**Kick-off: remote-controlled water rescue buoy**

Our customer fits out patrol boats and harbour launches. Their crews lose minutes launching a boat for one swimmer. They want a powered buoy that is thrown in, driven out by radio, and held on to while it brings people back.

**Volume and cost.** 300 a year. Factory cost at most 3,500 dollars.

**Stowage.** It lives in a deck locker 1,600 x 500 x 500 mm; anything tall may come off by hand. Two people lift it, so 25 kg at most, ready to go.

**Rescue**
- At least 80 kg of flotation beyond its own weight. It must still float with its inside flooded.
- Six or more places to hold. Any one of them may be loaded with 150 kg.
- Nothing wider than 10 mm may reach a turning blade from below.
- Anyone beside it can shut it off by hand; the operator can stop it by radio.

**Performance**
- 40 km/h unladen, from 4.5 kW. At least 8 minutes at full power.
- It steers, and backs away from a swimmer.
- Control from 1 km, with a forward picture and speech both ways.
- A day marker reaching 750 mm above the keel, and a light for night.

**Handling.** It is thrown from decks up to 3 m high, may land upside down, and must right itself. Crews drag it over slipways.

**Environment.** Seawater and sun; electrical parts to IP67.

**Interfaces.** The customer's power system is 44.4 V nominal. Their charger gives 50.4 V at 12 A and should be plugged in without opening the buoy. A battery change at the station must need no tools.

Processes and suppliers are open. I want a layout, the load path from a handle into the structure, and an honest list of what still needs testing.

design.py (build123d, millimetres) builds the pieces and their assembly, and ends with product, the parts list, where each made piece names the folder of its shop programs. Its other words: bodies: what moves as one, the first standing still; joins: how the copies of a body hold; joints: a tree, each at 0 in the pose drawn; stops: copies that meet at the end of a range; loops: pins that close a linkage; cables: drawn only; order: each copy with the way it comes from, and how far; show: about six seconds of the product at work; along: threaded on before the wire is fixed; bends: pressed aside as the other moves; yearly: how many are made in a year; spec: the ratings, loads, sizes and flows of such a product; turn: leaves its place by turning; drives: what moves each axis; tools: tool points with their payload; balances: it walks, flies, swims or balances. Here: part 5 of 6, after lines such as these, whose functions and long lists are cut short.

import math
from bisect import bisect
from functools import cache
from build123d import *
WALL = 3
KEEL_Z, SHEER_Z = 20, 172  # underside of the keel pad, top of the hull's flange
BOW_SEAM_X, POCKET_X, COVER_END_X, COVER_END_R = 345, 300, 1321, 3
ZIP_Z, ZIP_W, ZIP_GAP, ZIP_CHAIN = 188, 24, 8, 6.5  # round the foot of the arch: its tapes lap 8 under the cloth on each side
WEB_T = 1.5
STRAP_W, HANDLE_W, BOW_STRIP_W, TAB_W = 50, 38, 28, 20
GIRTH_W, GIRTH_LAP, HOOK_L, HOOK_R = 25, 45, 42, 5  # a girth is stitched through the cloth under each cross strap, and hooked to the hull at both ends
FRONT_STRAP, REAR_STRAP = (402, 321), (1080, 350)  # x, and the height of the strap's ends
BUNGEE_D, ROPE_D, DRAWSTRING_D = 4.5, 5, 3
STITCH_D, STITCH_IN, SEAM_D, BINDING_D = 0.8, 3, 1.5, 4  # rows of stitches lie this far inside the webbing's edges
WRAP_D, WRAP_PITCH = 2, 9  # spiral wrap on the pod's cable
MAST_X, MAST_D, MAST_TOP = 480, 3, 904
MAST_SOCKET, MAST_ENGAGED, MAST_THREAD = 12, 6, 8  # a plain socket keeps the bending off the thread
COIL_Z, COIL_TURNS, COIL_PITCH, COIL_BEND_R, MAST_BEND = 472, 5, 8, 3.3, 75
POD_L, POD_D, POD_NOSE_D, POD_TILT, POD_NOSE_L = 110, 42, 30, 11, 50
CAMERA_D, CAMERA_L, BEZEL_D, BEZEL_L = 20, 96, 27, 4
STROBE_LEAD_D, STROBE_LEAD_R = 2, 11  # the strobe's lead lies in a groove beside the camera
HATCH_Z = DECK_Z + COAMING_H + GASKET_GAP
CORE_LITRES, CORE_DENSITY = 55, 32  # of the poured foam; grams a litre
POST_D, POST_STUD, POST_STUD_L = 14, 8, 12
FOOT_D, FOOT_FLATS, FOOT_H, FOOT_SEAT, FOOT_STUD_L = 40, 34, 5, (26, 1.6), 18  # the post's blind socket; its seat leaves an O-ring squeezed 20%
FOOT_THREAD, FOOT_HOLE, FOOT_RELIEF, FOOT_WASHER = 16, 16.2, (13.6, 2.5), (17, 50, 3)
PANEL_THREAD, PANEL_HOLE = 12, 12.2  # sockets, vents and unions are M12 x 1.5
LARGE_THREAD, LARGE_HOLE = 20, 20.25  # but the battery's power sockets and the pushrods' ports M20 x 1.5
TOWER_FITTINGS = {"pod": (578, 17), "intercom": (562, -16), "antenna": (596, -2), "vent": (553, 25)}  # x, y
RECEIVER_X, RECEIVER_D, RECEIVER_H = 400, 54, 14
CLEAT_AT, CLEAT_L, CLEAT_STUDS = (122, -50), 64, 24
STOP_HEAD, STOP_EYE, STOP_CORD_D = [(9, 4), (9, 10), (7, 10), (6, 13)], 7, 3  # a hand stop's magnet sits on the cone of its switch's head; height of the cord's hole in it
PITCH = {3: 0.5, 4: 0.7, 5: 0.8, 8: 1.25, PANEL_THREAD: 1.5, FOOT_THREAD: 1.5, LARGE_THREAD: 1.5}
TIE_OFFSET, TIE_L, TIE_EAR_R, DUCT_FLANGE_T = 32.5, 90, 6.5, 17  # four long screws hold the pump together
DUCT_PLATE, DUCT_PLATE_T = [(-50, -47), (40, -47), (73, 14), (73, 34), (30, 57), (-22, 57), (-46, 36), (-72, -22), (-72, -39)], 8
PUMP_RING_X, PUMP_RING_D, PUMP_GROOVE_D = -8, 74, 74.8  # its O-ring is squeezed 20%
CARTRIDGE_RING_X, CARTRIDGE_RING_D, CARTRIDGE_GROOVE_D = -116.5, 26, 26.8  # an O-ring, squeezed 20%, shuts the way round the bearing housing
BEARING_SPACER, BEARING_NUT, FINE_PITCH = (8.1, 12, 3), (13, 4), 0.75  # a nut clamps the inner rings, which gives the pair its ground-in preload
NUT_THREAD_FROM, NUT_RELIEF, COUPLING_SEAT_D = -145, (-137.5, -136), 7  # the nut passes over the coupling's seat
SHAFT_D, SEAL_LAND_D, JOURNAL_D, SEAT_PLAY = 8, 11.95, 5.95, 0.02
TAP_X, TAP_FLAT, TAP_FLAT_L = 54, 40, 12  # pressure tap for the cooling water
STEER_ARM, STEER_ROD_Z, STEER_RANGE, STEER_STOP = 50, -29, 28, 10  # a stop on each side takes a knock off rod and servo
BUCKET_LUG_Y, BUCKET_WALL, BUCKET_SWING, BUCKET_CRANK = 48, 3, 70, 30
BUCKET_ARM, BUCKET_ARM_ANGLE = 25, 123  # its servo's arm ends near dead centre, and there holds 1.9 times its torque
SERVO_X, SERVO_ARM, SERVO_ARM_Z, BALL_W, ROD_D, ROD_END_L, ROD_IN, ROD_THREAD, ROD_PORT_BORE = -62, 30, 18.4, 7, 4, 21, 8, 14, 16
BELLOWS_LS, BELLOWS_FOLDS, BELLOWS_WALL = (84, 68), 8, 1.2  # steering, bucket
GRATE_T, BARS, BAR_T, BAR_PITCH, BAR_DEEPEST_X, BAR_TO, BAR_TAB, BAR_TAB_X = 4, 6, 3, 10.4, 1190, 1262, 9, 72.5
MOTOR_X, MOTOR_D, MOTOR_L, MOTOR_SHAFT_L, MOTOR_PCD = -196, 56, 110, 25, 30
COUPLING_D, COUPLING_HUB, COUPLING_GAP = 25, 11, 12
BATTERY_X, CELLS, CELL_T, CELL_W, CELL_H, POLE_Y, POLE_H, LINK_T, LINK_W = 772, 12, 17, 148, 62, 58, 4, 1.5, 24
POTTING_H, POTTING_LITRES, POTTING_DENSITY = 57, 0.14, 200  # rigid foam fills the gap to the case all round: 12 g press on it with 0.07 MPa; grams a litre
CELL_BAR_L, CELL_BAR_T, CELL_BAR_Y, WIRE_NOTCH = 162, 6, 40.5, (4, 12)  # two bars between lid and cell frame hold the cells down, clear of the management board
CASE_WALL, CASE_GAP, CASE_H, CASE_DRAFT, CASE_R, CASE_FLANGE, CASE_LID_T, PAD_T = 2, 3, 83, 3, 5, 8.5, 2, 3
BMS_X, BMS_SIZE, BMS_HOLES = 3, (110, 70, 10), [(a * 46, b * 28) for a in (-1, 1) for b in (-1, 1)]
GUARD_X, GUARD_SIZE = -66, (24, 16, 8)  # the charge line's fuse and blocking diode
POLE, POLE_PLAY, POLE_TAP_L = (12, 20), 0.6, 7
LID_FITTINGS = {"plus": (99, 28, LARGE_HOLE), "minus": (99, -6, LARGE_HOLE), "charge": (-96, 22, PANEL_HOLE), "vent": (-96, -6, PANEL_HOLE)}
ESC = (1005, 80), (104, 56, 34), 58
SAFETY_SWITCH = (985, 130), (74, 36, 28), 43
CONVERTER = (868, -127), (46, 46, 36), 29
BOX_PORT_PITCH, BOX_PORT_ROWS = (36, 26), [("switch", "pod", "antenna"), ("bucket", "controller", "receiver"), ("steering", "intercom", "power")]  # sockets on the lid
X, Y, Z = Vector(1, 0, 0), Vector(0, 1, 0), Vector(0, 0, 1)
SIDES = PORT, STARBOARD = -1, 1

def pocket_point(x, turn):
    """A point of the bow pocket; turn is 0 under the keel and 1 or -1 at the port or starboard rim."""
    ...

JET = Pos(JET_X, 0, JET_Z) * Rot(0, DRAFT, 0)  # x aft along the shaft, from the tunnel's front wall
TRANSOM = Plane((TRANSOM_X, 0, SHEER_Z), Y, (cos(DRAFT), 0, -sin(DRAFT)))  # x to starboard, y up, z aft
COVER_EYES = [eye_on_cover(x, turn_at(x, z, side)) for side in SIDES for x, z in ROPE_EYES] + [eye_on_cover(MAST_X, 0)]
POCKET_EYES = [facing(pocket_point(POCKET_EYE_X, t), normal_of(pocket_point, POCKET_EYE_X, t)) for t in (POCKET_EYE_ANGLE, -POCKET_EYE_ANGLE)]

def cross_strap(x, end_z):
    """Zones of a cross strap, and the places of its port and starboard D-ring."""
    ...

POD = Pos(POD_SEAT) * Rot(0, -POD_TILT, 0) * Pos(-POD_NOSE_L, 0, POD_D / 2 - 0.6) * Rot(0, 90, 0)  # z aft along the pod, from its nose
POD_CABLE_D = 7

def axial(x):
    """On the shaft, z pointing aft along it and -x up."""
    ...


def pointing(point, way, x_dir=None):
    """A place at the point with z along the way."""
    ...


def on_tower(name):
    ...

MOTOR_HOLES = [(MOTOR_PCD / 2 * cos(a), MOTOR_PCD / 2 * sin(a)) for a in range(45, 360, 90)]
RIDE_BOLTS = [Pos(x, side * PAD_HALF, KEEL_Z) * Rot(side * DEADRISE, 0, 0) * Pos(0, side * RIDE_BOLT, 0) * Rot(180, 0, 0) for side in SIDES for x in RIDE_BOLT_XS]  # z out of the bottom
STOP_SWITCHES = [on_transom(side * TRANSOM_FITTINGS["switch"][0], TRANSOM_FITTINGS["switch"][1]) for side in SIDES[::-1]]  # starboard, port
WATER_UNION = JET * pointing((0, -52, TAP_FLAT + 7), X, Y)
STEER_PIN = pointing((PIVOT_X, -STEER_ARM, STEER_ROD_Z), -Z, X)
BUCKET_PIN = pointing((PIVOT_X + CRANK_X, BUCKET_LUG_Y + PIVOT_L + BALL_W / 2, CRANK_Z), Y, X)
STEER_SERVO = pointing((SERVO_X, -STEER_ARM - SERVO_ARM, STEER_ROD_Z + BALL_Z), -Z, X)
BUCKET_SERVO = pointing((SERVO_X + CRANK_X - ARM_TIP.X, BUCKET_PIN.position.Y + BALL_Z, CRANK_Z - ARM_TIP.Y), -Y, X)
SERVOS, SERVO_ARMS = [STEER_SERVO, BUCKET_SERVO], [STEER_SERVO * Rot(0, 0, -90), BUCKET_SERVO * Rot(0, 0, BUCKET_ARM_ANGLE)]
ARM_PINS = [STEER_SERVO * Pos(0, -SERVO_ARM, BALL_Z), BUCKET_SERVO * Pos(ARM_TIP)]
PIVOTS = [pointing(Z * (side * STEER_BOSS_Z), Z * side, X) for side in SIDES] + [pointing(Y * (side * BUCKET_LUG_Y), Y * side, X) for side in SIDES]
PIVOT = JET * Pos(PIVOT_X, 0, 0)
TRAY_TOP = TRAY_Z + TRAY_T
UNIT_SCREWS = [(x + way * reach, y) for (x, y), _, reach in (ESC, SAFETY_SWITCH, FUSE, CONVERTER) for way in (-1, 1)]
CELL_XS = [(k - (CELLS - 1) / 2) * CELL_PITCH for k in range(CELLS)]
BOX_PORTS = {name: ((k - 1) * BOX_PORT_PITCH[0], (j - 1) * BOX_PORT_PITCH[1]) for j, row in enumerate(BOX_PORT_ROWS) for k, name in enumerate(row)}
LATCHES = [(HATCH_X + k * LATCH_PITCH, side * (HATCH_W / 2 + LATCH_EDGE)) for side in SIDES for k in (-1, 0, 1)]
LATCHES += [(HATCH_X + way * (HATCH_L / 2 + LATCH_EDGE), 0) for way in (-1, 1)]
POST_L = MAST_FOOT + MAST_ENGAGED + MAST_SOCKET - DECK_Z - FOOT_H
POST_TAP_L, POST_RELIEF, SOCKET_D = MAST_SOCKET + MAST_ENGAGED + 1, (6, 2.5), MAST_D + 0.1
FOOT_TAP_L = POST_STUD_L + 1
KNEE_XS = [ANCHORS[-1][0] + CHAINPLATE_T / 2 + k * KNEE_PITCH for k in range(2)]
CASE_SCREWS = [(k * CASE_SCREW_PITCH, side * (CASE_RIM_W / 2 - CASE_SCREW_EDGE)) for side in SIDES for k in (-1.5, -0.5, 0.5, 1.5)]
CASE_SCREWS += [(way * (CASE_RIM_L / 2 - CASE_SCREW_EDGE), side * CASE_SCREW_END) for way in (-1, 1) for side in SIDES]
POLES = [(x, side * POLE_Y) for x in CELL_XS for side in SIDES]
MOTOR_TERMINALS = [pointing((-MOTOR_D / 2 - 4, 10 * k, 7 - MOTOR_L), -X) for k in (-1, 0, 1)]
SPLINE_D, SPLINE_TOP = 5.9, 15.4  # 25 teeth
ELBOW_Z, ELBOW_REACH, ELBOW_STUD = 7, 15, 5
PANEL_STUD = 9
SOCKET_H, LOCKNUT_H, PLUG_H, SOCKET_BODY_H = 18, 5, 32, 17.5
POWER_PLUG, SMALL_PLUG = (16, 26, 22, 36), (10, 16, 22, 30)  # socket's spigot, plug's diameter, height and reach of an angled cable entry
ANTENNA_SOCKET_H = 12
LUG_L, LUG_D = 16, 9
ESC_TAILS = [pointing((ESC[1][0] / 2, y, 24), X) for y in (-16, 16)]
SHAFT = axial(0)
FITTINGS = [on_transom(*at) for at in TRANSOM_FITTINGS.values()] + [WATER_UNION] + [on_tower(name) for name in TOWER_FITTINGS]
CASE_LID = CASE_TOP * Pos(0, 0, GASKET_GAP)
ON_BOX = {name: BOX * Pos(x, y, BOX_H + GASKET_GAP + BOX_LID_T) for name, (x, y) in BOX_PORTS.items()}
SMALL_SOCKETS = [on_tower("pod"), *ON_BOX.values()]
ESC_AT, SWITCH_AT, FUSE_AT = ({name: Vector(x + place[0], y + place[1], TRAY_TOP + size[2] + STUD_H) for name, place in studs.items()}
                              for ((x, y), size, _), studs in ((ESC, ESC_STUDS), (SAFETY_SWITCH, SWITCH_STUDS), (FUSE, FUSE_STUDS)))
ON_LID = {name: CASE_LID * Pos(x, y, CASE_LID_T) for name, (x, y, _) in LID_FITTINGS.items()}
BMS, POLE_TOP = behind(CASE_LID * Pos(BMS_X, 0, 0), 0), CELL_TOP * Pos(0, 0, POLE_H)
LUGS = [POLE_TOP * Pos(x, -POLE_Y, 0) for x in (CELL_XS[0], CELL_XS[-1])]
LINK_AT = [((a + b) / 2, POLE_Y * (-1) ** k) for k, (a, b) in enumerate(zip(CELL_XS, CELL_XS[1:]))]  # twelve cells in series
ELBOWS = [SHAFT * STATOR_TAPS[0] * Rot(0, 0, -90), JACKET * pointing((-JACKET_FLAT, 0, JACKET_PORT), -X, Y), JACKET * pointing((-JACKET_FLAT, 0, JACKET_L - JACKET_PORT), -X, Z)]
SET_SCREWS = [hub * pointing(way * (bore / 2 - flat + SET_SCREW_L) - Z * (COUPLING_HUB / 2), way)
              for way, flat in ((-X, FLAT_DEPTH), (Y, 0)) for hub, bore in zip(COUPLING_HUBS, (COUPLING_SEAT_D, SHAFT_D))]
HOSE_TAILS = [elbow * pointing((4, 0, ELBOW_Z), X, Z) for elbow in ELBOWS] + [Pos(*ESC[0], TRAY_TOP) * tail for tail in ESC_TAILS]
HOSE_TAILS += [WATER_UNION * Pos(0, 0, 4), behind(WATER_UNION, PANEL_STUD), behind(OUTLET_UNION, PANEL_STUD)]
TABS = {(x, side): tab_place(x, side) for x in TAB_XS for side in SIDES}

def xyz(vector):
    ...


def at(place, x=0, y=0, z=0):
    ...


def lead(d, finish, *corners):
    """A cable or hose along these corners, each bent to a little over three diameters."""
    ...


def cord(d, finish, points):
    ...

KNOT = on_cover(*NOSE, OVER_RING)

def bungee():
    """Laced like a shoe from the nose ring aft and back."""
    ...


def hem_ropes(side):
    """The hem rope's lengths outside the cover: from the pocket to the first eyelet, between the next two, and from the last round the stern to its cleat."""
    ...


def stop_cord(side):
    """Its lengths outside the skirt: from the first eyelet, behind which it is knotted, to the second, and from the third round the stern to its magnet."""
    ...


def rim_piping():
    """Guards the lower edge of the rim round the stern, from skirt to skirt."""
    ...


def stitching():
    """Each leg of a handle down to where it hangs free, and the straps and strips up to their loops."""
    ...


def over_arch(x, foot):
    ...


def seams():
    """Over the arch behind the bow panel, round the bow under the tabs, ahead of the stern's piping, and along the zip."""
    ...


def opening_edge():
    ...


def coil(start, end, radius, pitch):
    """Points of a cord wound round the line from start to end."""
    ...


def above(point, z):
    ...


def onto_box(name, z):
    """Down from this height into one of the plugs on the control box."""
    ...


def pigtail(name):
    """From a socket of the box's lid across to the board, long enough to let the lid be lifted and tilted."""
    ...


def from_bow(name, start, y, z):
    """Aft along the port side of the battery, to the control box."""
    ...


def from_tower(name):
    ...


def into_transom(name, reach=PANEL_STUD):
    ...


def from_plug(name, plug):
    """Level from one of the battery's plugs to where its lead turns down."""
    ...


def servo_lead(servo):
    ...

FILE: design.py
def in_case(x, y):
    """Over the cells, at the height of the cable lugs."""
    return at(POLE_TOP, x, y, LUG_D / 2)


def under_lid(x, y):
    """At the height of the management board's terminals."""
    return at(CASE_LID, x, y, -BMS_SIZE[2] / 2)


def sense_wire(x, y):
    """From a link, through or past the cell bar, to the underside of the management board."""
    side, turn = math.copysign(1, y), CELL_BAR_Y - (CELL_BAR_T + 2 if abs(x) < CELL_BAR_L / 2 else 1)
    return [at(POLE_TOP, x, y - side * 10, LINK_T + 0.6), at(POLE_TOP, x, side * turn, LINK_T + 0.6), at(CASE_LID, BMS_X + (x - BMS_X) / 3, side * 8, -BMS_SIZE[2])]


POWER_D, SIGNAL_D, HOSE_D = 8, 3, 6  # 16 mm2 silicone wire for 200 C; 4 x 6 hose
BMS_FRONT, BMS_BACK, GUARD_Y = BMS_X - BMS_SIZE[0] / 2, BMS_X + BMS_SIZE[0] / 2, LID_FITTINGS["charge"][1]
POD_LEAD = [at(POD, z=POD_L + 6), Vector(MAST_X + 8, 22, 414), Vector(*TOWER_FITTINGS["pod"], 418), at(on_tower("pod"), z=PLUG_H)]
ESC_HOSES = [[at(Pos(*ESC[0], TRAY_TOP) * tail, z=out) for out in (32, 0)] for tail in ESC_TAILS]
ELBOW_HOSES = [[at(elbow, out, 0, ELBOW_Z) for out in (4, 40)] for elbow in ELBOWS]
SWITCH_END = Vector(SAFETY_SWITCH[0][0] + SAFETY_SWITCH[1][0] / 2, SAFETY_SWITCH[0][1], TRAY_TOP + 16)
SWITCH_MINUS = Vector(SAFETY_SWITCH[0][0] - 12, SAFETY_SWITCH[0][1] - 10, TRAY_TOP + SAFETY_SWITCH[1][2])
ESC_SIDE = Vector(ESC[0][0] + 35, ESC[0][1] - ESC[1][1] / 2, TRAY_TOP + 24)
CONVERTER_TOP = Vector(CONVERTER[0][0] - 14, CONVERTER[0][1], TRAY_TOP + CONVERTER[1][2])
CONVERTER_END = Vector(CONVERTER[0][0] + CONVERTER[1][0] / 2, CONVERTER[0][1], TRAY_TOP + 24)
RED, BLACK, GREY, HOSE = "red rubber", "black rubber", "grey rubber", "#5fb4e6 silicone"
RED_CLOTH, WEBBING, ORANGE = "#f5402c fabric", "#f7d93c fabric", "#f26a10 plastic"

# Rails
#   44.4 V, 115 A at full power, held to 140 A by the speed controller: twelve cells, 150 A management board, 200 A plugs that fit one pole each,
#     150 A fuse, safety switch with precharge, 200 A speed controller; 16 mm2
#   7.4 V, 15 A: converter on the safety switch's auxiliary outlet (fused at 5 A), to the control board, which passes it on
#     to each servo through a switch of its own, and to pod and intercom through a resettable fuse each
#   3.3 V, 0.3 A: regulator on the control board; feeds processor, inertial sensor, radio and satellite receiver
#   charger, 50.4 V, 12 A: socket high on the transom, plug on the battery, and in the case a blocking diode and a 15 A fuse, so that its pins are dead
# Loads and inputs
#   pump motor: speed controller, three 16 mm2 phases, commutated without sensors; throttle pulse from socket "controller"
#   steering and bucket servos, each with its own position sensor, 4.5 A stalled: sockets "steering" and "bucket"
# camera, and strobe: socket "pod"; intercom: "intercom"; satellite receiver with compass: "receiver"; whip: "antenna"
#   stop by hand: two magnetic switches on the transom, in series and closed only under their magnets;
#     either shuts off both outlets of the safety switch, and so everything
#   stop by radio or fail-safe: the board drops ARM, which opens the main outlet (socket "switch") and both servos' switches;
#     the auxiliary outlet stays on, so the stop holds, radio, receiver and strobe go on working, and the boat can be armed again
#   reverse: the board idles the pump while the bucket moves, and holds it to 40% speed while it is down: 40 N astern, 2.6 N m on the bucket
CABLES = [
    # in the battery
    lead(POWER_D, RED, at(LUGS[0], 0, LUG_L, LUG_D / 2), in_case(CELL_XS[0], -14), under_lid(BMS_FRONT, -14)),
    lead(POWER_D, RED, under_lid(BMS_BACK, LID_FITTINGS["plus"][1]), under_lid(LID_FITTINGS["plus"][0] - POWER_PLUG[1] / 2, LID_FITTINGS["plus"][1])),
    lead(POWER_D, BLACK, at(LUGS[1], 0, LUG_L, LUG_D / 2), in_case(CELL_XS[-1], LID_FITTINGS["minus"][1] - POWER_PLUG[1] / 2)),
    lead(2.5, BLACK, at(LUGS[1], -LUG_D / 2, LUG_L - 3, LUG_D / 2), under_lid(BMS_BACK + 18, -28), under_lid(BMS_BACK, -28)),
    lead(5, BLACK, under_lid(BMS_FRONT, GUARD_Y), under_lid(GUARD_X + GUARD_SIZE[0] / 2, GUARD_Y)),
    lead(5, BLACK, under_lid(GUARD_X - GUARD_SIZE[0] / 2, GUARD_Y), under_lid(LID_FITTINGS["charge"][0] + PANEL_THREAD / 2 + 3, GUARD_Y)),
    *[lead(1.2, GREY, *sense_wire(x, y)) for x, y in LINK_AT],
    # power
    lead(POWER_D, RED, *from_plug("plus", POWER_PLUG), FUSE_AT["in"]),
    lead(POWER_D, RED, FUSE_AT["out"], above(FUSE_AT["out"], 124), above(SWITCH_AT["in"], 124), SWITCH_AT["in"]),
    lead(POWER_D, RED, SWITCH_AT["out"], above(SWITCH_AT["out"], 130), above(ESC_AT["plus"], 130), ESC_AT["plus"]),
    lead(POWER_D, BLACK, *from_plug("minus", POWER_PLUG), ESC_AT["minus"]),
    lead(2.5, BLACK, ESC_AT["minus"] + Vector(-2.2, 3.9, -4), above(SWITCH_MINUS, ESC_AT["minus"].Z - 4), SWITCH_MINUS),
    *[lead(POWER_D, finish, ESC_AT[phase], above(ESC_AT[phase], 150), at(axial(MOTOR_X) * terminal, z=28), at(axial(MOTOR_X) * terminal))
      for phase, terminal, finish in zip("wvu", MOTOR_TERMINALS, ("blue rubber", "yellow rubber", "orange rubber"))],
    lead(5, BLACK, *from_plug("charge", SMALL_PLUG), (1080, -85, 176), (1180, -105, 156), *into_transom("charge")),
    lead(SIGNAL_D, GREY, SWITCH_END + Y * 8, SWITCH_END + Vector(28, 8, 0), SWITCH_END + Vector(48, 0, 26), (KNEE_XS[1] + 20, SWITCH_END.Y, SWITCH_END.Z + 26), *into_transom("switch")),
    lead(SIGNAL_D, GREY, *[at(STOP_SWITCHES[0], 0, 3.5, -depth) for depth in (PANEL_STUD, 45)], *[above(at(place, 0, 3.5, -45), 163) for place in STOP_SWITCHES],
         *[at(STOP_SWITCHES[1], 0, 3.5, -depth) for depth in (45, PANEL_STUD)]),  # over the tunnel to the second switch
    lead(4.5, BLACK, (*SAFETY_SWITCH[0], TRAY_TOP + SAFETY_SWITCH[1][2]), (*SAFETY_SWITCH[0], 163), above(CONVERTER_TOP, 163), CONVERTER_TOP),
    lead(4, RED, CONVERTER_END, CONVERTER_END + X * 20, above(CONVERTER_END + X * 20, 166), *onto_box("power", 166)),
    # signals
    *[lead(4 if name in ("power", "pod") else SIGNAL_D, GREY, *pigtail(name)) for name in BOX_PORTS],
    lead(SIGNAL_D, GREY, *from_bow("intercom", from_tower("intercom"), -100, 161)),
    lead(4, BLACK, *from_bow("pod", from_tower("pod"), -116, 156)),
    lead(SIGNAL_D, GREY, *from_bow("receiver", [(RECEIVER_X + RECEIVER_D / 2 + out, 0, SHEER_Z - 6) for out in (0, 15)], -105, 157)),
    lead(SIGNAL_D, BLACK, *from_bow("antenna", from_tower("antenna"), -110, 161)),
    lead(4, GREY, *servo_lead(STEER_SERVO)[::-1], above(servo_lead(STEER_SERVO)[0], 162), *onto_box("steering", 166)),
    lead(4, GREY, *servo_lead(BUCKET_SERVO)[::-1], above(servo_lead(BUCKET_SERVO)[0], 170), *onto_box("bucket", 170)),
    lead(SIGNAL_D, GREY, ESC_SIDE, ESC_SIDE - Y * 12, above(ESC_SIDE - Y * 12, 160), *onto_box("controller", 160)),
    lead(SIGNAL_D, GREY, SWITCH_END - Y * 8, SWITCH_END + Vector(22, -8, 0), above(SWITCH_END + Vector(22, -8, 0), 175), *onto_box("switch", 175)),
    lead(POD_CABLE_D, BLACK, at(POD, z=CAMERA_L), *POD_LEAD),
    lead(STROBE_LEAD_D, BLACK, at(POD, y=STROBE_LEAD_R), at(POD, y=STROBE_LEAD_R, z=POD_L + 6), *[point + Y * (POD_CABLE_D / 2 + 0.5) for point in POD_LEAD[1:]]),
    # cooling water: pump, speed controller, motor jacket, overboard
    lead(HOSE_D, HOSE, ELBOW_HOSES[0][0], at(WATER_UNION, z=TAP_X), at(WATER_UNION, z=4)),
    lead(HOSE_D, HOSE, at(WATER_UNION, z=-PANEL_STUD), at(WATER_UNION, z=-60), above(ESC_HOSES[1][0], 126), *ESC_HOSES[1]),
    lead(HOSE_D, HOSE, *ESC_HOSES[0][::-1], above(ESC_HOSES[0][0], 125), *ELBOW_HOSES[2][::-1]),
    lead(HOSE_D, HOSE, *ELBOW_HOSES[1], (1040, 40, 156), (1170, 104, 140), *into_transom("outlet")),
    cord(BUNGEE_D, "black fabric", bungee()),
    *[cord(ROPE_D, WEBBING, rope) for side in SIDES for rope in hem_ropes(side)],
    *[cord(STOP_CORD_D, "white fabric", length) for side in SIDES for length in stop_cord(side)],
    cord(BINDING_D, "#a8a8a0 plastic", rim_piping()),
    cord(BUNGEE_D, "black fabric", coil(KNOT + Vector(4, 0, -3), KNOT + Vector(-4, 0, 3), BUNGEE_D, BUNGEE_D + 0.5)),
    cord(WRAP_D, "black plastic", coil(POD_LEAD[1] + X * 6, POD_LEAD[2] - X * 24, POD_CABLE_D / 2 + 0.5, WRAP_PITCH)),
    # bindings of the pocket, the stern's seam and the opening, seams and stitches
    cord(BINDING_D, RED_CLOTH, [pocket_point(POCKET_X, k / 8) for k in range(-8, 9)]),
    cord(BINDING_D, RED_CLOTH, over_arch(COVER_END_X, ZIP_Z + ZIP_GAP / 2)),
    cord(BINDING_D, "black fabric", opening_edge()),
    *[cord(SEAM_D, "#c8281a fabric", seam) for seam in seams()],
    *[cord(STITCH_D, "#d9b520 fabric", box) for box in stitching()],
]


# ---------------------------------------------------------------- product


def copies(name, first, last=None):
    """Copies 1 to first, or first to last."""
    return [f"{name}-{k}" for k in (range(first, last + 1) if last else range(1, first + 1))]


def made(name, material, finish, **more):
    return {name: {"folder": name.lower().replace(" ", "_"), "material": material, "finish": finish, **more}}


def unit(bought, material, finish, grams, *threads, **more):
    return {"bought": bought, "material": material, "finish": finish, "grams": grams, **({"threads": list(threads)} if threads else {}), **more}


def thread(male, d, start, end):
    start, end = (Z * v if isinstance(v, (int, float)) else v for v in (start, end))
    return {"male": male, "d": d, "pitch": PITCH[d], "from": xyz(start), "to": xyz(end)}


def standard(bought, *names):
    return {name: {"bought": bought, "finish": STAINLESS} for name in names}


def way_of(place):
    return Plane(place).z_dir


def put(names, way=Z, travel=40):
    return {"put": [names] if isinstance(names, str) else names, "from": [round(v, 5) for v in Vector(way)], "travel": travel}


def each(names, places, travel=30, sense=1):
    return [put(name, way_of(place) * sense, travel) for name, place in zip(names, places)]


def laid(name, how="threaded"):
    return {"put": [name], "in_place": how}


def group(name, first, *steps):
    return {"group": name, "steps": [{"put": [first] if isinstance(first, str) else first}, *steps]}


def hinge(name, on, place, **more):
    return {"name": name, "type": "hinge", "on": on, "moves": name, "at": xyz(place.position), "axis": [round(v, 5) for v in way_of(place)], **more}


def fitted(name, nut, place):
    return [put(name, way_of(place), 30), put(f"Locknut-{nut}", -way_of(place), 18)]


def servo_group(k, arm, *more):
    """The servo of linkage k on its plate, with its arm."""
    out = way_of(JET * SERVOS[k - 1])
    return group(f"servo {k}", f"Servo plate-{k}", put([f"Servo case-{k}", f"Servo output-{k}"], out), put(copies("Servo screw", 4 * k - 3, 4 * k), out, 25),
                 put(arm, out, 10), put(f"Servo arm screw-{k}", out, 12), *more)


def anchored(k):
    """Bolts chainplate k to its frame."""
    return [put(f"Chainplate-{k}", -X, 10), *[put(copies(f"Chainplate {name}", 2 * k - 1, 2 * k), way, 20) for name, way in (("screw", -X), ("washer", X), ("nut", X))]]


def through_hatch(name, side):
    """A side tray's way out: up, forward, inboard, and up through the hatch."""
    return {"put": [name], "path": [[0, 0, 12], [-35, 0, 0], [0, -side * 52, 0], [0, 0, 160]]}


def clips(*numbers):
    return [put(f"Hose clip-{k}", way_of(HOSE_TAILS[k - 1]), 10) for k in numbers]  # each goes on with its hose, which it clamps on the tail


def rod_end_of(k):
    return [f"Rod end-{k}", f"Rod end ball-{k}"]


STAINLESS, ALUMINIUM, SHEET, ANODISED = "stainless steel 316", "aluminium 6061-T6", "aluminium 5052-H32", "black anodised aluminium"
SPRING_WIRE, BUSBAR = "stainless spring steel 301", "aluminium 1050-H14"
AFT, UP = way_of(SHAFT), way_of(JET)
PANEL_STUD_THREAD = thread(True, PANEL_THREAD, 0, -PANEL_STUD)
MOTOR = "brushless inrunner motor 56 x 110, 4.5 kW, 44 V, 300 rpm/V, sensorless"
SERVO = "hobby servo standard 80 g, brushless, steel gears, 270 deg, 5 N m, waterproof"
COUPLING = "jaw coupling 25 x 34, bores 8 and 7, two set screws a hub, 98 Shore A, 9 N m, 25000 rpm"
BEARING = "angular contact ball bearing 708, 8 x 22 x 7, stainless, sealed, one of a pair matched back to back"
POWER_CONNECTORS = {pole: f"single-pole battery connector 8 mm, 200 A, for 16 mm2, IP67, key {key}, rear-mounted M20 x 1.5, with angled plug" for pole, key in (("Plus", "A"), ("Minus", "B"))}
CHARGE_CONNECTOR = "panel connector M12 x 1.5, rear-mounted, 2 poles, 60 V 16 A, keyed, IP67, with angled plug"
CONNECTOR = "panel connector M12 x 1.5 with pigtail, 2 to 6 poles to 16 A or coaxial, IP67, with field-wired plug"
FRAMES = [f"{place} frame" for place in ("First", "Second", "Third", "Fourth", "Fifth")]
FLOORS = ["Battery frame", "Motor frame"]
BELLOWS = ["Steering bellows-1", "Bucket bellows-1"]
GIRTHS, HOOKS = ["Front girth-1", "Rear girth-1"], copies("Snap hook", 4)
ARMS = ["Servo arm-1", "Short servo arm-1"]
ROD_END = "stainless ball link M4 female, bore 3, 21 to centre, 1.2 kN"
HAND_STOP = "magnetic stop switch M12 x 1.5, closed only under its magnet, 60 V 0.5 A, IP68, with push-on magnet cap that lets go at 30 N"
HANDLES = ["Port bow handle-1", "Starboard bow handle-1", *copies("Stern handle", 2), *copies("Side handle", 4)]
RINGS = copies("D-ring", 6) + ["Bow ring-1"]
RING_STRAPS = ["Front strap-1", "Front strap-1", "Rear strap-1", "Rear strap-1", "Middle strip-1", "Stern strip-1", "Bow strip-1"]
SKIRTS = ["Port skirt-1", "Starboard skirt-1"]

# "fabric" is coated polyester cloth or polyester webbing, and "foam" is closed-cell EVA, or EPDM sponge in gaskets and pads
# Each machine screw without a lock nut or lock washer is set in metal with threadlocker; threadlocker and grease are left out
product = {
    "name": "Remote-controlled water rescue buoy",
    "yearly": 300,
    "pieces": {
        **made("Hull", "ASA", ORANGE), **made("Deck", "ASA", ORANGE), **made("Hatch", "ASA", ORANGE),
        **made("Stringer", "ABS", "grey plastic"), **made("Aft bulkhead", "ABS", "grey plastic"), **made("Fore bulkhead", "ABS", "grey plastic"),
        **{name: piece for title in [*FRAMES, *FLOORS, "Knee"] for name, piece in made(title, "ABS", "grey plastic").items()}, **made("Tower", "ASA", "white plastic"),
        **made("Hatch gasket", "foam", "black foam"), **made("Float", "foam", "white foam"), **made("Float base", "foam", "white foam"),
        **{name: piece for title in ("Bow panel", "Back panel", "Stern panel", "Rim band", "Bow pocket", "Hem", "Port skirt", "Starboard skirt") for name, piece in made(title, "fabric", RED_CLOTH).items()},
        **{name: piece for title in ("Front strap", "Rear strap", "Bow strip", "Middle strip", "Stern strip", "Bungee tab") for name, piece in made(title, "fabric", WEBBING).items()},
        **made("Grip", "rubber EPDM", BLACK), **made("Pod sleeve", "rubber CR", BLACK), **made("Pod flap", "fabric", "black fabric"),
        **made("Mast post", ALUMINIUM, ANODISED, threads=[thread(False, MAST_D, POST_L - MAST_SOCKET, POST_L - POST_TAP_L), thread(True, POST_STUD, -POST_RELIEF[1], -POST_STUD_L)]),
        **made("Mast foot", ALUMINIUM, ANODISED, threads=[thread(False, POST_STUD, FOOT_H, FOOT_H - FOOT_TAP_L), thread(True, FOOT_THREAD, -FOOT_RELIEF[1], -FOOT_STUD_L)]),
        **made("Mast", SPRING_WIRE, "dark grey steel", threads=[thread(True, MAST_D, 0, MAST_THREAD)]),
        **made("Flag sleeve", "PVC", "white plastic"), **made("Flag", "fabric", "#e0281e fabric"),
        **made("Intake duct", "aluminium A356", "black paint"), **made("Outlet nozzle", "PA12", "black plastic"),
        **made("Steering nozzle", "PA12", "black plastic"), **made("Reverse bucket", "PA12", "black plastic"),
        **made("Grate frame", SHEET, ANODISED), **made("Grate bar", SHEET, ANODISED), **made("Ride plate", SHEET, ANODISED),
        **made("Bearing housing", ALUMINIUM, ANODISED), **made("Impeller housing", ALUMINIUM, ANODISED), **made("Guide vane ring", "aluminium A356", "black paint"),
        **made("Bearing cap", ALUMINIUM, ANODISED), **made("Motor mount", ALUMINIUM, ANODISED), **made("Water jacket", ALUMINIUM, ANODISED),
        **made("Shaft", STAINLESS, STAINLESS), **made("Impeller", STAINLESS, STAINLESS), **made("Pushrod", STAINLESS, STAINLESS),
        **made("Ride pad", "rubber EPDM", BLACK), **made("Servo plate", SHEET, "aluminium"),
        **made("Tray", SHEET, "aluminium"), **made("Port tray", SHEET, "aluminium"), **made("Starboard tray", SHEET, "aluminium"),
        **made("Battery case", "ABS V0", "dark grey plastic"), **made("Battery lid", SHEET, ANODISED), **made("Cell link", BUSBAR, "aluminium"), **made("Battery pad", "rubber EPDM", BLACK),
        **made("Cell frame", "ABS V0", "dark grey plastic"), **made("Cell pad", "foam", "black foam"), **made("Cell spacer", "foam", "black foam"), **made("Battery gasket", "foam", "black foam"),
        **made("End plate", SHEET, ANODISED), **made("Cell bar", "ABS V0", "dark grey plastic"), **made("Chainplate", STAINLESS, STAINLESS),
        **made("Control box", "ASA", "grey plastic"), **made("Box gasket", "foam", "black foam"), **made("Box lid", "acrylic", "clear"), **made("Control board", "FR4", "green"),
        "Motor stator": unit(MOTOR, "aluminium", ANODISED, 850, *[thread(False, 4, Vector(x, y, 0), Vector(x, y, -9)) for x, y in MOTOR_HOLES]),
        "Motor rotor": unit(MOTOR, "steel", "steel", 380),
        **{name: unit(COUPLING, "aluminium", "aluminium", 16, *[thread(False, 4, *(way * (d / 2) - Z * (COUPLING_HUB / 2) for d in (COUPLING_D, bore))) for way in (-X, Y)])
           for name, bore in (("Shaft coupling hub", COUPLING_SEAT_D), ("Coupling hub", SHAFT_D))},
        "Coupling spider": unit(COUPLING, "TPU", "red rubber", 3),
        "Bearing inner ring": unit(BEARING, "stainless steel 440C", "steel", 3.5), "Bearing outer ring": unit(BEARING, "stainless steel 440C", "steel", 8.5),
        "Bearing spacer": unit("ground spacer ring 8 x 12 x 3, A4", STAINLESS, STAINLESS, 1.5), **standard(f"ISO4035 M8x{FINE_PITCH}", "Bearing nut"),
        **standard("ISO7380 M3x8", "Bearing cap screw", "Management screw"), **standard("ISO10642 M4x12", "Cartridge screw"),
        "Lip seal": unit("rotary shaft seal 12 x 22 x 7, pressure type BABSL, 2 bar at 12000 rpm, FKM, stainless spring", "rubber FKM", BLACK, 3),
        "Key": unit("parallel key DIN6885 A 2 x 2 x 16", STAINLESS, STAINLESS, 0.5),
        "Tail bush": unit("ceramic plain bearing 6 x 10 x 12, water lubricated", "ceramic", "white", 3.6),
        **{name: {"bought": f"ORING {bore}x2", "material": "rubber NBR"} for name, bore in (("O-ring", MOTOR_D), ("Housing O-ring", CARTRIDGE_RING_D), ("Pump O-ring", PUMP_RING_D), ("Foot O-ring", FOOT_SEAT[0]))},
        "Anode": unit("zinc button anode 22 x 14 with M5 stud", "zinc", "zinc", 32, thread(True, 5, 0, -ELBOW_STUD)),
        "Tie sleeve": unit("spacer sleeve 5.3 x 8 x 12, A4", STAINLESS, STAINLESS, 2.7),
        "Servo case": unit(SERVO, "PA6", "black plastic", 78.8), "Servo output": unit(SERVO, "steel", "steel", 1.2, thread(False, 3, SPLINE_TOP, SPLINE_TOP - 5)),
        **{name: unit(f"servo arm 25 teeth, {length} long, M3", "aluminium", "red anodised aluminium", grams, thread(False, 3, Vector(length, 0, SERVO_ARM_Z), Vector(length, 0, SERVO_ARM_Z - 4)))
           for name, length, grams in (("Servo arm", SERVO_ARM, 4), ("Short servo arm", BUCKET_ARM, 3))},
        "Rod end": unit(ROD_END, STAINLESS, STAINLESS, 5.5, thread(False, ROD_D, X * ROD_END_L, X * (ROD_END_L - 10))), "Rod end ball": unit(ROD_END, STAINLESS, "chrome", 2.4),
        **{name[:-2]: unit(f"tapered pushrod bellows {length} long, cuff 19, neck for 4 mm rod with clamping ring, stroke 25 in and 40 out", "rubber EPDM", BLACK, grams)
           for name, length, grams in zip(BELLOWS, BELLOWS_LS, (7, 6))},
        "Rod port": unit("bulkhead hose tail M20 x 1.5, hose 19 mm, bore 16, with sealing flange", "PA6-GF30", "black plastic", 6, thread(True, LARGE_THREAD, 0, -WALL - DUCT_PLATE_T)),
        "Cuff clip": unit("spring band hose clip 21 mm", SPRING_WIRE, STAINLESS, 2),
        "Pivot screw": unit("shoulder screw 5 x 6, M4, A4, with locking patch", STAINLESS, STAINLESS, 3.6, thread(True, 4, 0, -8)),
        "Hose elbow": unit("elbow hose barb fitting M5, hose 4 mm, with sealing ring", STAINLESS, STAINLESS, 6, thread(True, 5, 0, -ELBOW_STUD)),
        "Hose clip": unit("spring band hose clip 6 mm", SPRING_WIRE, STAINLESS, 0.5),
        "Hose union": unit("bulkhead hose union M12 x 1.5, hose 4 mm, with sealing ring", "acetal (POM)", "black plastic", 3, PANEL_STUD_THREAD),
        "Socket": unit(CONNECTOR, "PA6", "black plastic", 8, PANEL_STUD_THREAD), "Plug": unit(CONNECTOR, "PA6", "black plastic", 10),
        **{name: unit("locknut M12 x 1.5, nylon", "PA6", "black plastic", 1, thread(False, PANEL_THREAD, 0, LOCKNUT_H)) for name in ("Locknut", "Battery locknut")},
        "Power locknut": unit("locknut M20 x 1.5, nylon", "PA6", "black plastic", 1.5, thread(False, LARGE_THREAD, 0, LOCKNUT_H)),
        **{f"{pole} socket": unit(name, "PA6-GF30", "black plastic", 32, thread(True, LARGE_THREAD, LOCKNUT_H, -CASE_LID_T)) for pole, name in POWER_CONNECTORS.items()},
        "Plus plug": unit(POWER_CONNECTORS["Plus"], "PA6-GF30", "red plastic", 36), "Minus plug": unit(POWER_CONNECTORS["Minus"], "PA6-GF30", "black plastic", 36),
        "Battery socket": unit(CHARGE_CONNECTOR, "PA6", "black plastic", 10, thread(True, PANEL_THREAD, LOCKNUT_H, -CASE_LID_T)), "Battery plug": unit(CHARGE_CONNECTOR, "PA6", "black plastic", 14),
        "Charge guard": unit("ideal blocking diode 100 V 20 A with 15 A 80 V DC fuse, potted", "PA6", "black plastic", 8),
        "Magnetic switch": unit(HAND_STOP, "PA6", "black plastic", 14, PANEL_STUD_THREAD), "Stop magnet": unit(HAND_STOP, "PA6", "red plastic", 6),
        "Drain plug": unit("drain socket M12 x 1.5 with screw plug and sealing rings", "PA6", "black plastic", 4, PANEL_STUD_THREAD),
        "Charge socket": unit("panel socket M12 x 1.5, 2 poles, 60 V 16 A, IP68, with cap", "PA6", "black plastic", 12, PANEL_STUD_THREAD),
        "Vent": unit("membrane vent M12 x 1.5, IP68", "PA6", "black plastic", 3, PANEL_STUD_THREAD),
        "Intercom": unit("marine loudspeaker with microphone and amplifier 46 mm, 7.4 V 5 W, IP67", "ABS", "black plastic", 70, PANEL_STUD_THREAD),
        "Antenna socket": unit("bulkhead antenna socket M12 x 1.5, 50 ohm, IP67", "brass", "nickel", 18, PANEL_STUD_THREAD, thread(True, 8, ANTENNA_SOCKET_H, 4)),
        "Antenna": unit("whip antenna 418 MHz, 1 dBi, base-loaded, 140 long", "TPU", BLACK, 14, thread(False, 8, -6, 0)),
        "Satellite receiver": unit("GPS and BeiDou receiver with compass 54 mm, 3.3 V, IP67", "ABS", "black plastic", 35),
        "Camera": unit("waterproof bullet camera 20 x 96 with 5.8 GHz video transmitter and built-in antenna, 7.4 V 2 W, with lead", "PC", "black plastic", 45),
        "Strobe": unit("LED strobe ring 27 mm, 7.4 V 3 W, IP68, with lead", "PC", "#d8341c plastic", 2),
        "Mast light": unit("all-round white LED light 16 x 34 with its own lithium cell and twist switch, IP68, socket for 7 mm tube", "PC", "clear", 9),
        "Speed controller": unit("marine brushless speed controller 12S 200 A with current limit set to 140 A, water-cooled, IP67", "aluminium", ANODISED, 420),
        "Safety switch": unit("electronic safety switch 60 V 200 A with precharge, reverse protection, arming input for its main outlet, and an auxiliary outlet fused at 5 A, IP67", "aluminium", ANODISED, 150),
        "Fuse": unit("bolt-down fuse 58 V 150 A in sealed holder", "PA6", "black plastic", 60),
        "Converter": unit("DC converter 44 V to 7.4 V, 15 A, IP67", "aluminium", "aluminium", 130),
        "Cell": unit("prismatic NMC lithium cell 3.7 V 20 Ah, 17 x 148 x 62, 8 C, 1 mOhm", "aluminium", "blue plastic", 390,
                     *[thread(False, 4, Vector(0, side * POLE_Y, CELL_H + POLE_H), Vector(0, side * POLE_Y, CELL_H + POLE_H - POLE_TAP_L)) for side in SIDES]),
        "Cable lug": unit("tube cable lug 16 mm2, M4", "copper", "tin", 6),
        "Management board": unit("battery management board 12S 150 A, 1 mOhm, with cell protection, thermistor and insulated cooling plate", "aluminium", "red anodised aluminium", 160,
                                 *[thread(False, 3, Vector(x, y, 0), Vector(x, y, 7)) for x, y in BMS_HOLES]),
        "Battery strap": unit("hook-and-loop cinch strap 25 x 750", "fabric", "black fabric", 18),
        "Battery sling": unit("endless webbing sling 25 x 560", "fabric", WEBBING, 14),
        "Stack band": unit("PET strapping band 12 x 0.6, 2.8 kN, tensioned and friction-welded", "PET", "green plastic", 7, flexible=True),
        "Cell potting": unit("two-part polyurethane battery potting resin, UL 94 V-0, rises rigid to 200 kg/m3", "polyurethane resin", "grey foam", round(POTTING_LITRES * POTTING_DENSITY)),
        "Management seal": unit("bonded seal M3, 3.1 x 6.4 x 1, stainless and nitrile", STAINLESS, STAINLESS, 0.2),
        "Float core": unit("two-part polyurethane pouring resin for flotation, rises closed-cell to 32 kg/m3", "polyurethane resin", "white foam", CORE_LITRES * CORE_DENSITY),
        "Foot washer": unit("large washer ISO7093 M16, 50 x 3, aluminium", "aluminium", "aluminium", 14),
        "Drawstring": unit("braided polyester cord 3 mm", "fabric", "white fabric", 16),
        **{name: unit(f"woven polyester webbing {width} x {WEB_T} by the metre, breaks at {0.4 * width:.0f} kN, cut to {length}", "fabric", WEBBING, round(width * length / 1000))
           for name, width, length in (("Port bow handle", HANDLE_W, 600), ("Starboard bow handle", HANDLE_W, 600), ("Stern handle", HANDLE_W, 650), ("Side handle", HANDLE_W, 420),
                                       ("Front girth", GIRTH_W, 610), ("Rear girth", GIRTH_W, 690))},
        "Zip": unit("coil zip No. 5 by the metre, 24 wide, 2300 long, with plastic slider", "fabric", "#d8202c fabric", 45),
        "Snap hook": unit("snap hook for 25 mm webbing, wire 5, breaks at 5 kN", STAINLESS, STAINLESS, 20),
        **standard("ISO4762 M5x20", "Chainplate screw"), **standard("ISO7089 M5", "Chainplate washer"), **standard("ISO7040 M5", "Chainplate nut"),
        "Cleat": unit("cleat 64 mm with two M4 studs", STAINLESS, STAINLESS, 36, *[thread(True, 4, X * x, Vector(x, 0, -11)) for x in (-CLEAT_STUDS / 2, CLEAT_STUDS / 2)]),
        "Latch receptacle": unit("sealed blind receptacle 8 x 12 for quarter-turn stud 4 mm, with spring cam and sealing ring", STAINLESS, STAINLESS, 3.5),
        "Hatch latch": unit("quarter-turn fastener stud 4 mm, wing head, captive in press-in bush, 700 N", STAINLESS, STAINLESS, 6.5),
        "Eyelet": unit("eyelet with washer 6 mm, rim 11", STAINLESS, "chrome", 0.4), "Skirt eyelet": unit("eyelet with washer 10 mm, rim 18", STAINLESS, "chrome", 1),
        "D-ring": unit("welded D-ring 43 x 5", STAINLESS, "chrome", 21), "Bow ring": unit("welded D-ring 31 x 5", STAINLESS, "chrome", 17),
        "Bonded seal": unit("bonded seal M4, 4.1 x 7 x 1, stainless and nitrile", STAINLESS, STAINLESS, 0.2),
        "Pole washer": unit("spring lock washer M4, DIN 127 B, 4.1 x 7.6 x 0.9", SPRING_WIRE, STAINLESS, 0.2), "Case spacer": unit("round spacer M3 x 2, bore 3.2, outside 6, nylon", "PA6", "white plastic", 0.05),
        "Crank insert": {"bought": "INSERT M3x6"}, "Clinch nut": {"bought": "CLINCH M4"},
        **{name: {"bought": "INSERT M4x8"} for name in ("Stringer insert", "Bulkhead insert", "Pivot insert")},
        **standard("ISO7089 M4", "Washer"), **standard("ISO7089 M5", "Tie washer"), **standard("ISO7089 M8", "Impeller washer"),
        **standard("ISO4035 M4", "Jam nut"), **standard("ISO10511 M4", "Nut"), **standard("ISO7040 M8", "Impeller nut"), **standard("ISO4035 M16x1.5", "Foot nut"), **standard("ISO4026 M4x8", "Set screw"),
        **standard("ISO10642 M4x16", "Grate screw"), **standard("ISO7380 M3x6", "Servo arm screw"), **standard("ISO7380 M4x8", "Servo screw", "Unit screw", "Pole screw"),
        **standard("ISO7380 M4x10", "Tray screw"), **standard("ISO7380 M4x16", "Ride plate screw"),
        **standard("ISO4762 M3x12", "Rod end screw"), **standard("ISO4762 M4x10", "Servo plate screw"), **standard("ISO4762 M4x12", "Motor screw"),
        **standard("ISO4762 M4x16", "Mount screw"), **standard(f"ISO4762 M5x{TIE_L}", "Tie screw"),
        **standard("ISO7380 M3x12", "Case screw"), **standard("ISO10511 M3", "Case nut"),
        **standard("TAPPING 2.9x9.5", "Board screw", "Box foot screw"), **standard("TAPPING 2.9x13", "Box lid screw"),
    },

    "bodies": {
        "hull": ["Hull-1"],
        "impeller": ["Shaft-1", "Impeller-1", "Key-1", "Impeller washer-1", "Impeller nut-1", "Bearing spacer-1", "Bearing nut-1", "Motor rotor-1", "Coupling spider-1",
                     *copies("Bearing inner ring", 2), "Shaft coupling hub-1", "Coupling hub-1", *copies("Set screw", 4)],
        "mast": ["Flag sleeve-1", "Flag-1", "Mast light-1"],
        "steering": ["Steering nozzle-1", "Crank insert-1", "Rod end ball-2", "Rod end screw-2"],
        "bucket": ["Reverse bucket-1", "Crank insert-2", "Rod end ball-4", "Rod end screw-4"],
        **{f"{name} servo": [f"Servo output-{k}", ARMS[k - 1], f"Servo arm screw-{k}", f"Rod end ball-{2 * k - 1}", f"Rod end screw-{2 * k - 1}"] for k, name in ((1, "steering"), (2, "bucket"))},
        **{f"{name} rod": [f"Pushrod-{k}", *copies("Rod end", 2 * k - 1, 2 * k), *copies("Jam nut", 2 * k - 1, 2 * k)] for k, name in ((1, "steering"), (2, "bucket"))},
    },
    "joins": [
        *[[name, "Hull-1", "glue"] for name in ["Deck-1", "Aft bulkhead-1", "Fore bulkhead-1", "Intake duct-1", *copies("Stringer", 2), *copies("Knee", 4), *(f"{frame}-1" for frame in FRAMES + FLOORS)]],
        *[[name, other, "glue"] for name in copies("Stringer", 2) for other in ["Intake duct-1", "Aft bulkhead-1", *(f"{frame}-1" for frame in FLOORS)]],
        *[[name, "Deck-1", "glue"] for name in ["Tower-1", *copies("Chainplate", 4)]],
        *[[name, "Outlet nozzle-1", "glue"] for name in copies("Tie sleeve", 4)],
        *[[name, f"Rod port-{k + 1}", "press"] for k, name in enumerate(BELLOWS)], *[[f"Cuff clip-{k + 1}", name, "clamp"] for k, name in enumerate(BELLOWS)],
        *[[name, "Hull-1", "glue"] for name in copies("Cleat", 2)],  # bolted, and bedded in adhesive sealant like the duct
        *[[name, f"Stringer-{k // 4 + 1}", "press"] for k, name in enumerate(copies("Stringer insert", 8))],  # all inserts are knurled and set hot
        *[[name, "Aft bulkhead-1", "press"] for name in copies("Bulkhead insert", 2)],
        *[[name, "Outlet nozzle-1", "press"] for name in copies("Pivot insert", 4)],
        ["Crank insert-1", "Steering nozzle-1", "press"], ["Crank insert-2", "Reverse bucket-1", "press"], ["Tail bush-1", "Guide vane ring-1", "glue"],
        *[[name, "Grate frame-1", "weld"] for name in copies("Grate bar", BARS)],
        *[[name, "Bearing housing-1", "press"] for name in copies("Lip seal", 2)],
        *[[name, "Shaft-1", "press"] for name in copies("Bearing inner ring", 2)],
        *[[arm, f"Servo output-{k + 1}", "press"] for k, arm in enumerate(ARMS)],  # a 25-tooth spline under a screw
        ["Housing O-ring-1", "Bearing housing-1", "press"], ["Pump O-ring-1", "Impeller housing-1", "press"],
        *[[name, "Water jacket-1", "press"] for name in copies("O-ring", 2)], *[[name, "Motor stator-1", "press"] for name in copies("O-ring", 2)],
        *[[name, "Starboard tray-1" if y > 0 else "Port tray-1", "press"] for name, (_, y) in zip(copies("Clinch nut", len(UNIT_SCREWS)), UNIT_SCREWS)],
        *[[name, f"Cell-{k + 1}", "glue"] for k, name in enumerate(copies("Cell spacer", CELLS - 1))], ["Charge guard-1", "Battery lid-1", "glue"], ["Battery sling-1", "Battery case-1", "glue"],
        *[[name, "Tray-1", "glue"] for name in copies("Battery pad", 2)], *[[name, "Battery lid-1", "glue"] for name in [*copies("Cell pad", 2), "Battery gasket-1"]], ["Box gasket-1", "Box lid-1", "glue"],  # self-adhesive
        *[[name, other, "tie"] for name in copies("Battery strap", 2) for other in ("Battery lid-1", "Tray-1")],
        *[[name, other, "tie"] for name in copies("Stack band", 2) for other in copies("End plate", 2)], *[[name, "Cell frame-1", "glue"] for name in copies("Cell bar", 2)],
        *[["Cell potting-1", name, "glue"] for name in ["Battery case-1", *copies("End plate", 2), *copies("Cell", CELLS)]],
        *[[name, "Deck-1", "crimp"] for name in copies("Latch receptacle", len(LATCHES))], *[[name, "Hatch-1", "press"] for name in copies("Hatch latch", len(LATCHES))],
        ["Satellite receiver-1", "Deck-1", "glue"], ["Float-1", "Float base-1", "glue"], ["Float core-1", "Float-1", "glue"],  # the core bonds as it cures
        *[[name, "Zip-1", "sew"] for name in ("Back panel-1", "Stern panel-1", "Rim band-1")], *[[name, "Rim band-1", "sew"] for name in [*SKIRTS, "Hem-1"]],
        *[join for k, name in enumerate(HOOKS) for join in ([GIRTHS[k // 2], name, "tie"], [name, f"Chainplate-{k + 1}", "linked"])],
        *[[name, "Bow panel-1", "sew"] for name in ["Back panel-1", "Rim band-1", "Bow pocket-1", "Bow strip-1", *copies("Bungee tab", len(TABS))]],
        *[[name, "Back panel-1", "sew"] for name in [*HANDLES, *GIRTHS, "Stern panel-1", "Front strap-1", "Rear strap-1", "Middle strip-1", "Stern strip-1"]],
        *[[name, "Back panel-1" if k < len(COVER_EYES) else "Bow pocket-1", "crimp"] for k, name in enumerate(copies("Eyelet", len(COVER_EYES + POCKET_EYES)))],
        *[[name, SKIRTS[k // 3], "crimp"] for k, name in enumerate(copies("Skirt eyelet", 6))],
        *[[name, handle, "sew"] for name, handle in zip(copies("Grip", 8), HANDLES)],  # tacked through from below, so that its ribs stay up
        ["Drawstring-1", "Hem-1", "sew"], *[["Drawstring-1", name, "tie"] for name in copies("Cleat", 2)],
        *[[f"Stop magnet-{k}", f"Magnetic switch-{k}", "press"] for k in (1, 2)],
        *[[strap, name, "tie"] for name, strap in zip(RINGS, RING_STRAPS)],  # each ring swings in a stitched loop or pleat of its webbing
        ["Pod sleeve-1", "Front strap-1", "glue"], ["Pod flap-1", "Pod sleeve-1", "glue"], ["Camera-1", "Pod sleeve-1", "press"], ["Strobe-1", "Camera-1", "glue"],
        ["Flag sleeve-1", "Mast-1", "glue"], ["Mast light-1", "Flag sleeve-1", "glue"], ["Flag-1", "Flag sleeve-1", "glue"],
    ],
    "joints": [
        hinge("impeller", "hull", SHAFT * Rot(180, 0, 0)),
        hinge("steering", "hull", PIVOT, range=[-STEER_RANGE, STEER_RANGE]),
        hinge("bucket", "hull", PIVOT * PIVOTS[3], range=[0, BUCKET_SWING]),
        hinge("mast", "hull", pointing((MAST_X, 0, COIL_Z + COIL_TURNS * COIL_PITCH / 2), Y), range=[-MAST_BEND, MAST_BEND], flexes="Mast-1"),  # its coil gives to any side
        *[hinge(f"{name} servo", "hull", JET * servo) for name, servo in zip(("steering", "bucket"), SERVOS)],
        *[hinge(f"{name} rod", f"{name} servo", JET * pin) for name, pin in zip(("steering", "bucket"), ARM_PINS)],
    ],
    "loops": [{"between": [f"{name} rod", name], "at": xyz(at(JET * pin)), "axis": [round(v, 5) for v in way_of(JET * pin)]} for name, pin in (("steering", STEER_PIN), ("bucket", BUCKET_PIN))],
    "stops": [{"joint": joint, "at": end, "between": [name, "Outlet nozzle-1"]}
              for joint, name, ends in (("steering", "Steering nozzle-1", (-STEER_RANGE, STEER_RANGE)), ("bucket", "Reverse bucket-1", (0, BUCKET_SWING))) for end in ends],
    "bends": [*[[name, f"Pushrod-{k + 1}"] for k, name in enumerate(BELLOWS)], *[[BELLOWS[0], name] for name in ("Jam nut-2", *rod_end_of(2))]],  # each neck goes to and fro with its rod
    "drives": [
        {"joint": "impeller", "by": ["Motor stator-1", "Motor rotor-1"], "rated": 3.6, "peak": 4.5, "speed": 72000},  # 4.5 kW at 12000 rpm
        {"joint": "steering", "by": ["Servo case-1", "Servo output-1"], "rated": 4.2, "peak": 8.3, "speed": 240},  # straight ahead; 4.8 N m rated at full lock, where the jet asks 3.9
        {"joint": "bucket", "by": ["Servo case-2", "Servo output-2"], "rated": 2.9, "peak": 5.8, "speed": 330},  # in mid-stroke; 4.7 and 9.3 N m with the bucket down
    ],
    "tools": [{"on": "Front strap-1", "at": xyz(cross_strap(*FRONT_STRAP)[1][0].position), "payload_kg": 150}],
    "balances": True,
    "cables": CABLES,
    "order": [
        {"put": ["Hull-1"]},
        group("anchor frame", "Third frame-1", *anchored(1), *anchored(2)), put("@anchor frame", Z, 160),
        put(["Fore bulkhead-1", *(f"{frame}-1" for frame in FRAMES[:2] + FRAMES[3:])], Z, 160),
        *[step for k, name in enumerate(["Magnetic switch-1", "Drain plug-1", "Charge socket-1", "Hose union-1"]) for step in fitted(name, k + 1, FITTINGS[k])],
        *fitted("Magnetic switch-2", 20, STOP_SWITCHES[1]),
        put(copies("Cleat", 2), TRANSOM.z_dir, 30), put(copies("Washer", 4), -TRANSOM.z_dir, 14), put(copies("Nut", 4), -TRANSOM.z_dir, 14),
        put(copies("Ride pad", 2), -Z, 30), put("Ride plate-1", -Z, 30), *each(copies("Bonded seal", 4), RIDE_BOLTS, 5), *each(copies("Ride plate screw", 4), RIDE_BOLTS, 16), *each(copies("Washer", 5, 8), RIDE_BOLTS, 10, -1), *each(copies("Nut", 5, 8), RIDE_BOLTS, 10, -1),
        servo_group(1, ARMS[0], put(rod_end_of(1), -UP, 10), put("Rod end screw-1", -UP, 15)),
        servo_group(2, ARMS[1]),
        group("intake", "Intake duct-1", put("@servo 1", -Y, 70), put(copies("Servo plate screw", 2), UP, 15), put("@servo 2", Y, 45), put(copies("Servo plate screw", 3, 4), Y, 15)),
        {"put": ["@intake"], "path": [[-5, 0, 5], [0, 0, 170]]}, put(copies("Rod port", 2), AFT, 140),  # it comes down at a slant, so that no sealant is wiped off
        *[step for k in (1, 2) for step in (group(f"stringer {k}", f"Stringer-{k}", put(copies("Stringer insert", 4 * k - 3, 4 * k), Z, 12)), put(f"@stringer {k}", Z, 160))],
        group("aft bulkhead", "Aft bulkhead-1", put(copies("Bulkhead insert", 2), Z, 12)), put("@aft bulkhead", Z, 160), put([f"{frame}-1" for frame in FLOORS] + copies("Knee", 3, 4), Z, 160),
        *[step for k in (1, 2) for step in (group(f"anchor knee {k}", f"Knee-{k}", *anchored(k + 2)), put(f"@anchor knee {k}", Z, 160))],
        group("grate", "Grate frame-1", put(copies("Grate bar", BARS), -Z, 10)),
        *clips(8), *fitted("Hose union-2", 5, WATER_UNION), *clips(6, 7),
        # on the bench the bearings are pressed on by their inner rings and slide into the housing; the seals follow back first, over a sleeve on thread and keyseat and up the cone
        group("shaft", "Shaft-1", *[put([f"Bearing outer ring-{k}", f"Bearing inner ring-{k}"], -AFT, 45) for k in (2, 1)], put("Bearing spacer-1", -AFT, 30), put("Bearing nut-1", -AFT, 30)),
        group("cartridge", "Bearing housing-1", put("Housing O-ring-1", AFT, 25), put("@shaft", -AFT, 210), put("Bearing cap-1", -AFT, 30), put(copies("Bearing cap screw", 4), -AFT, 25),
              put("Lip seal-1", AFT, 180), put("Lip seal-2", AFT, 180)),
        {"put": ["@cartridge"], "path": [xyz(AFT * -200), [0, 0, 160]]}, put(copies("Cartridge screw", 2), -AFT, 20),  # it comes out through the hatch the same way
        group("impeller housing", "Impeller housing-1", put("Pump O-ring-1", -AFT, 10)),
        {"put": ["Key-1"], "path": [xyz(UP * 8), xyz(AFT * 150)]}, put("@impeller housing", AFT, 150),
        put("Impeller-1", AFT, 130), put("Impeller washer-1", AFT, 100), put("Impeller nut-1", AFT, 100),
        group("guide vanes", "Guide vane ring-1", put("Tail bush-1", -AFT, 30), put("Hose elbow-1", UP, 10), put("Anode-1", Y, 10), *clips(1)),
        put(BELLOWS, AFT, 140), put(copies("Cuff clip", 2), AFT, 140), put("@guide vanes", AFT, 110), put("Jam nut-1", AFT, 8), put("Pushrod-1", AFT, 200), put("Jam nut-2", AFT, 25), put(rod_end_of(2), AFT, 45),
        group("steering nozzle", "Steering nozzle-1", put("Crank insert-1", -UP, 10)),
        group("outlet", "Outlet nozzle-1", put(copies("Tie sleeve", 4), AFT, 20), *each(copies("Pivot insert", 4), [PIVOT * place for place in PIVOTS], 12), put("@steering nozzle", AFT, 30),
              *each(copies("Pivot screw", 2), [PIVOT * place for place in PIVOTS], 20)),
        put("@outlet", AFT, 70), put(copies("Tie washer", 4), AFT, 80), put(copies("Tie screw", 4), AFT, 180), put("Rod end screw-2", -UP, 30),
        group("bucket rod", "Pushrod-2", put("Jam nut-4", AFT, 12)),
        group("bucket", "Reverse bucket-1", put("Crank insert-2", Y, 10), put(rod_end_of(4), Y, 10), put("Rod end screw-4", Y, 15), put("@bucket rod", -AFT, 12)),
        put("@bucket", AFT, 240), put("Pivot screw-3", -Y, 16), put("Pivot screw-4", Y, 16), put("Jam nut-3", -AFT, 12), put(rod_end_of(3), -AFT, 12), put("Rod end screw-3", -Y, 14),
        put("@grate", -Z, 30), put(copies("Grate screw", 6), -Z, 25),
        group("tower", "Tower-1", *[step for k, name in enumerate(["Socket-1", "Intercom-1", "Antenna socket-1", "Vent-1"]) for step in fitted(name, k + 6, FITTINGS[k + 5])]),
        group("mast foot", "Mast foot-1", put("Foot O-ring-1", -Z, 22)),
        group("deck", "Deck-1", put(copies("Latch receptacle", len(LATCHES)), Z, 18), put("@tower", Z, 20),
              put("@mast foot", Z, 25), put("Foot washer-1", -Z, 20), put("Foot nut-1", -Z, 20), put("Mast post-1", Z, 20), put("Satellite receiver-1", -Z, 10)),
        put("@deck", Z, 40),  # electronics, motor and battery go in and come out through the hatch
        group("box lid", "Box lid-1", *[step for k, place in enumerate(ON_BOX.values()) for step in fitted(f"Socket-{k + 2}", k + 11, place)], put("Box gasket-1", -Z, 10)),
        group("control box", "Control box-1", put("Control board-1", Z, 40), put(copies("Board screw", 4), Z, 40), put("@box lid", Z, 15), put(copies("Box lid screw", 6), Z, 16)),
        group("port tray", "Port tray-1", put(copies("Clinch nut", 7, 8), -Z, 8), put("@control box", Z, 20), put(copies("Box foot screw", 4), -Z, 14),
              put("Converter-1", Z, 20), put(copies("Unit screw", 7, 8), Z, 50)),
        group("starboard tray", "Starboard tray-1", put(copies("Clinch nut", 6), -Z, 8), put(["Speed controller-1", "Safety switch-1", "Fuse-1"], Z, 20), put(copies("Unit screw", 6), Z, 50), *clips(4, 5)),
        through_hatch("@port tray", PORT), through_hatch("@starboard tray", STARBOARD), put(copies("Tray screw", 6), Z, 15),
        {"put": copies("Plug", 2, 4), "path": [[0, 0, 15], [0, 2 * BOX_PORT_PITCH[1], 0], [0, 0, 80]]}, put(copies("Plug", 5, len(SMALL_SOCKETS)), Z, 90),
        put("Shaft coupling hub-1", -AFT, 25), put("Set screw-1", UP, 15), put("Set screw-3", way_of(SET_SCREWS[2]), 15),
        group("jacket", "Water jacket-1", put("O-ring-1", -AFT, 10), put("O-ring-2", AFT, 10), put(copies("Hose elbow", 2, 3), UP, 10), *clips(2, 3)),
        group("motor hub", "Coupling hub-1", put("Set screw-4", way_of(SET_SCREWS[3]), 15)),  # this screw is tightened last, with the rotor turned a quarter to the window
        group("motor", ["Motor stator-1", "Motor rotor-1"], put("@jacket", AFT, 125), put("Motor mount-1", AFT, 30), put(copies("Motor screw", 4), AFT, 70),
              put("@motor hub", AFT, 50), put("Set screw-2", UP, 25), put("Coupling spider-1", AFT, 40)),
        {"put": ["@motor"], "path": [xyz(AFT * -36), [0, 0, 160]]}, put(copies("Mount screw", 4), -AFT, 20),
        put("Tray-1", Z, 140), put(copies("Tray screw", 7, 10), Z, 15), put(copies("Battery pad", 2), Z, 140),
        group("battery lid", "Battery lid-1", *fitted("Vent-2", 10, ON_LID["vent"]), put([*copies("Cell pad", 2), "Battery gasket-1", "Management board-1", "Charge guard-1"], -Z, 15),
              put(copies("Management seal", 4), Z, 10), put(copies("Management screw", 4), Z, 12)),  # the board lies on heat paste
        group("cell frame", "Cell frame-1", put(copies("Cell bar", 2), Z, 10)),
        group("cells", "Cell-1", *[put(name, X, 10) for k in range(1, CELLS) for name in (f"Cell spacer-{k}", f"Cell-{k + 1}")],
              put("End plate-1", -X, 10), put("End plate-2", X, 10), *[laid(name, "wound") for name in copies("Stack band", 2)]),
        group("battery", "Battery case-1", put("@cells", Z, 90), laid("Cell potting-1", "poured"), put("@cell frame", Z, 25), put(copies("Cell link", CELLS - 1) + copies("Cable lug", 2), Z, 25),
              put(copies("Pole washer", len(POLES)), Z, 25), put(copies("Pole screw", len(POLES)), Z, 25), put(["Plus socket-1", "Minus socket-1", "Battery socket-1"], Z, 25),
              put(copies("Case spacer", len(CASE_SCREWS)), Z, 10), put("@battery lid", Z, 35), put([*copies("Power locknut", 2), "Battery locknut-1"], Z, 20),
              put(copies("Case screw", len(CASE_SCREWS)), -Z, 16), put(copies("Case nut", len(CASE_SCREWS)), Z, 10), laid("Battery sling-1", "wound")),
        put("@battery", Z, 140), *[laid(name, "wound") for name in copies("Battery strap", 2)], put(["Plus plug-1", "Minus plug-1", "Battery plug-1"], Z, 20),
        put("Hatch gasket-1", Z, 10), put("Hatch-1", Z, 25),
        *[{**put(f"Hatch latch-{k}", Z, 20), "turn": {"at": [x, y, HATCH_Z], "axis": [0, 0, 1], "angle": 90}} for k, (x, y) in enumerate(LATCHES, 1)],
        group("float", "Float-1", laid("Float core-1", "poured"), put("Float base-1", -Z, 50)), put("@float", Z, 260),
        *[group(f"handle {k}", f"Grip-{k}", laid(handle)) for k, handle in enumerate(HANDLES, 1)],  # each handle is threaded through its grip before it is sewn on
        group("pocket", "Bow pocket-1", *each(copies("Eyelet", len(COVER_EYES) + 1, len(COVER_EYES) + 2), POCKET_EYES, 8)),
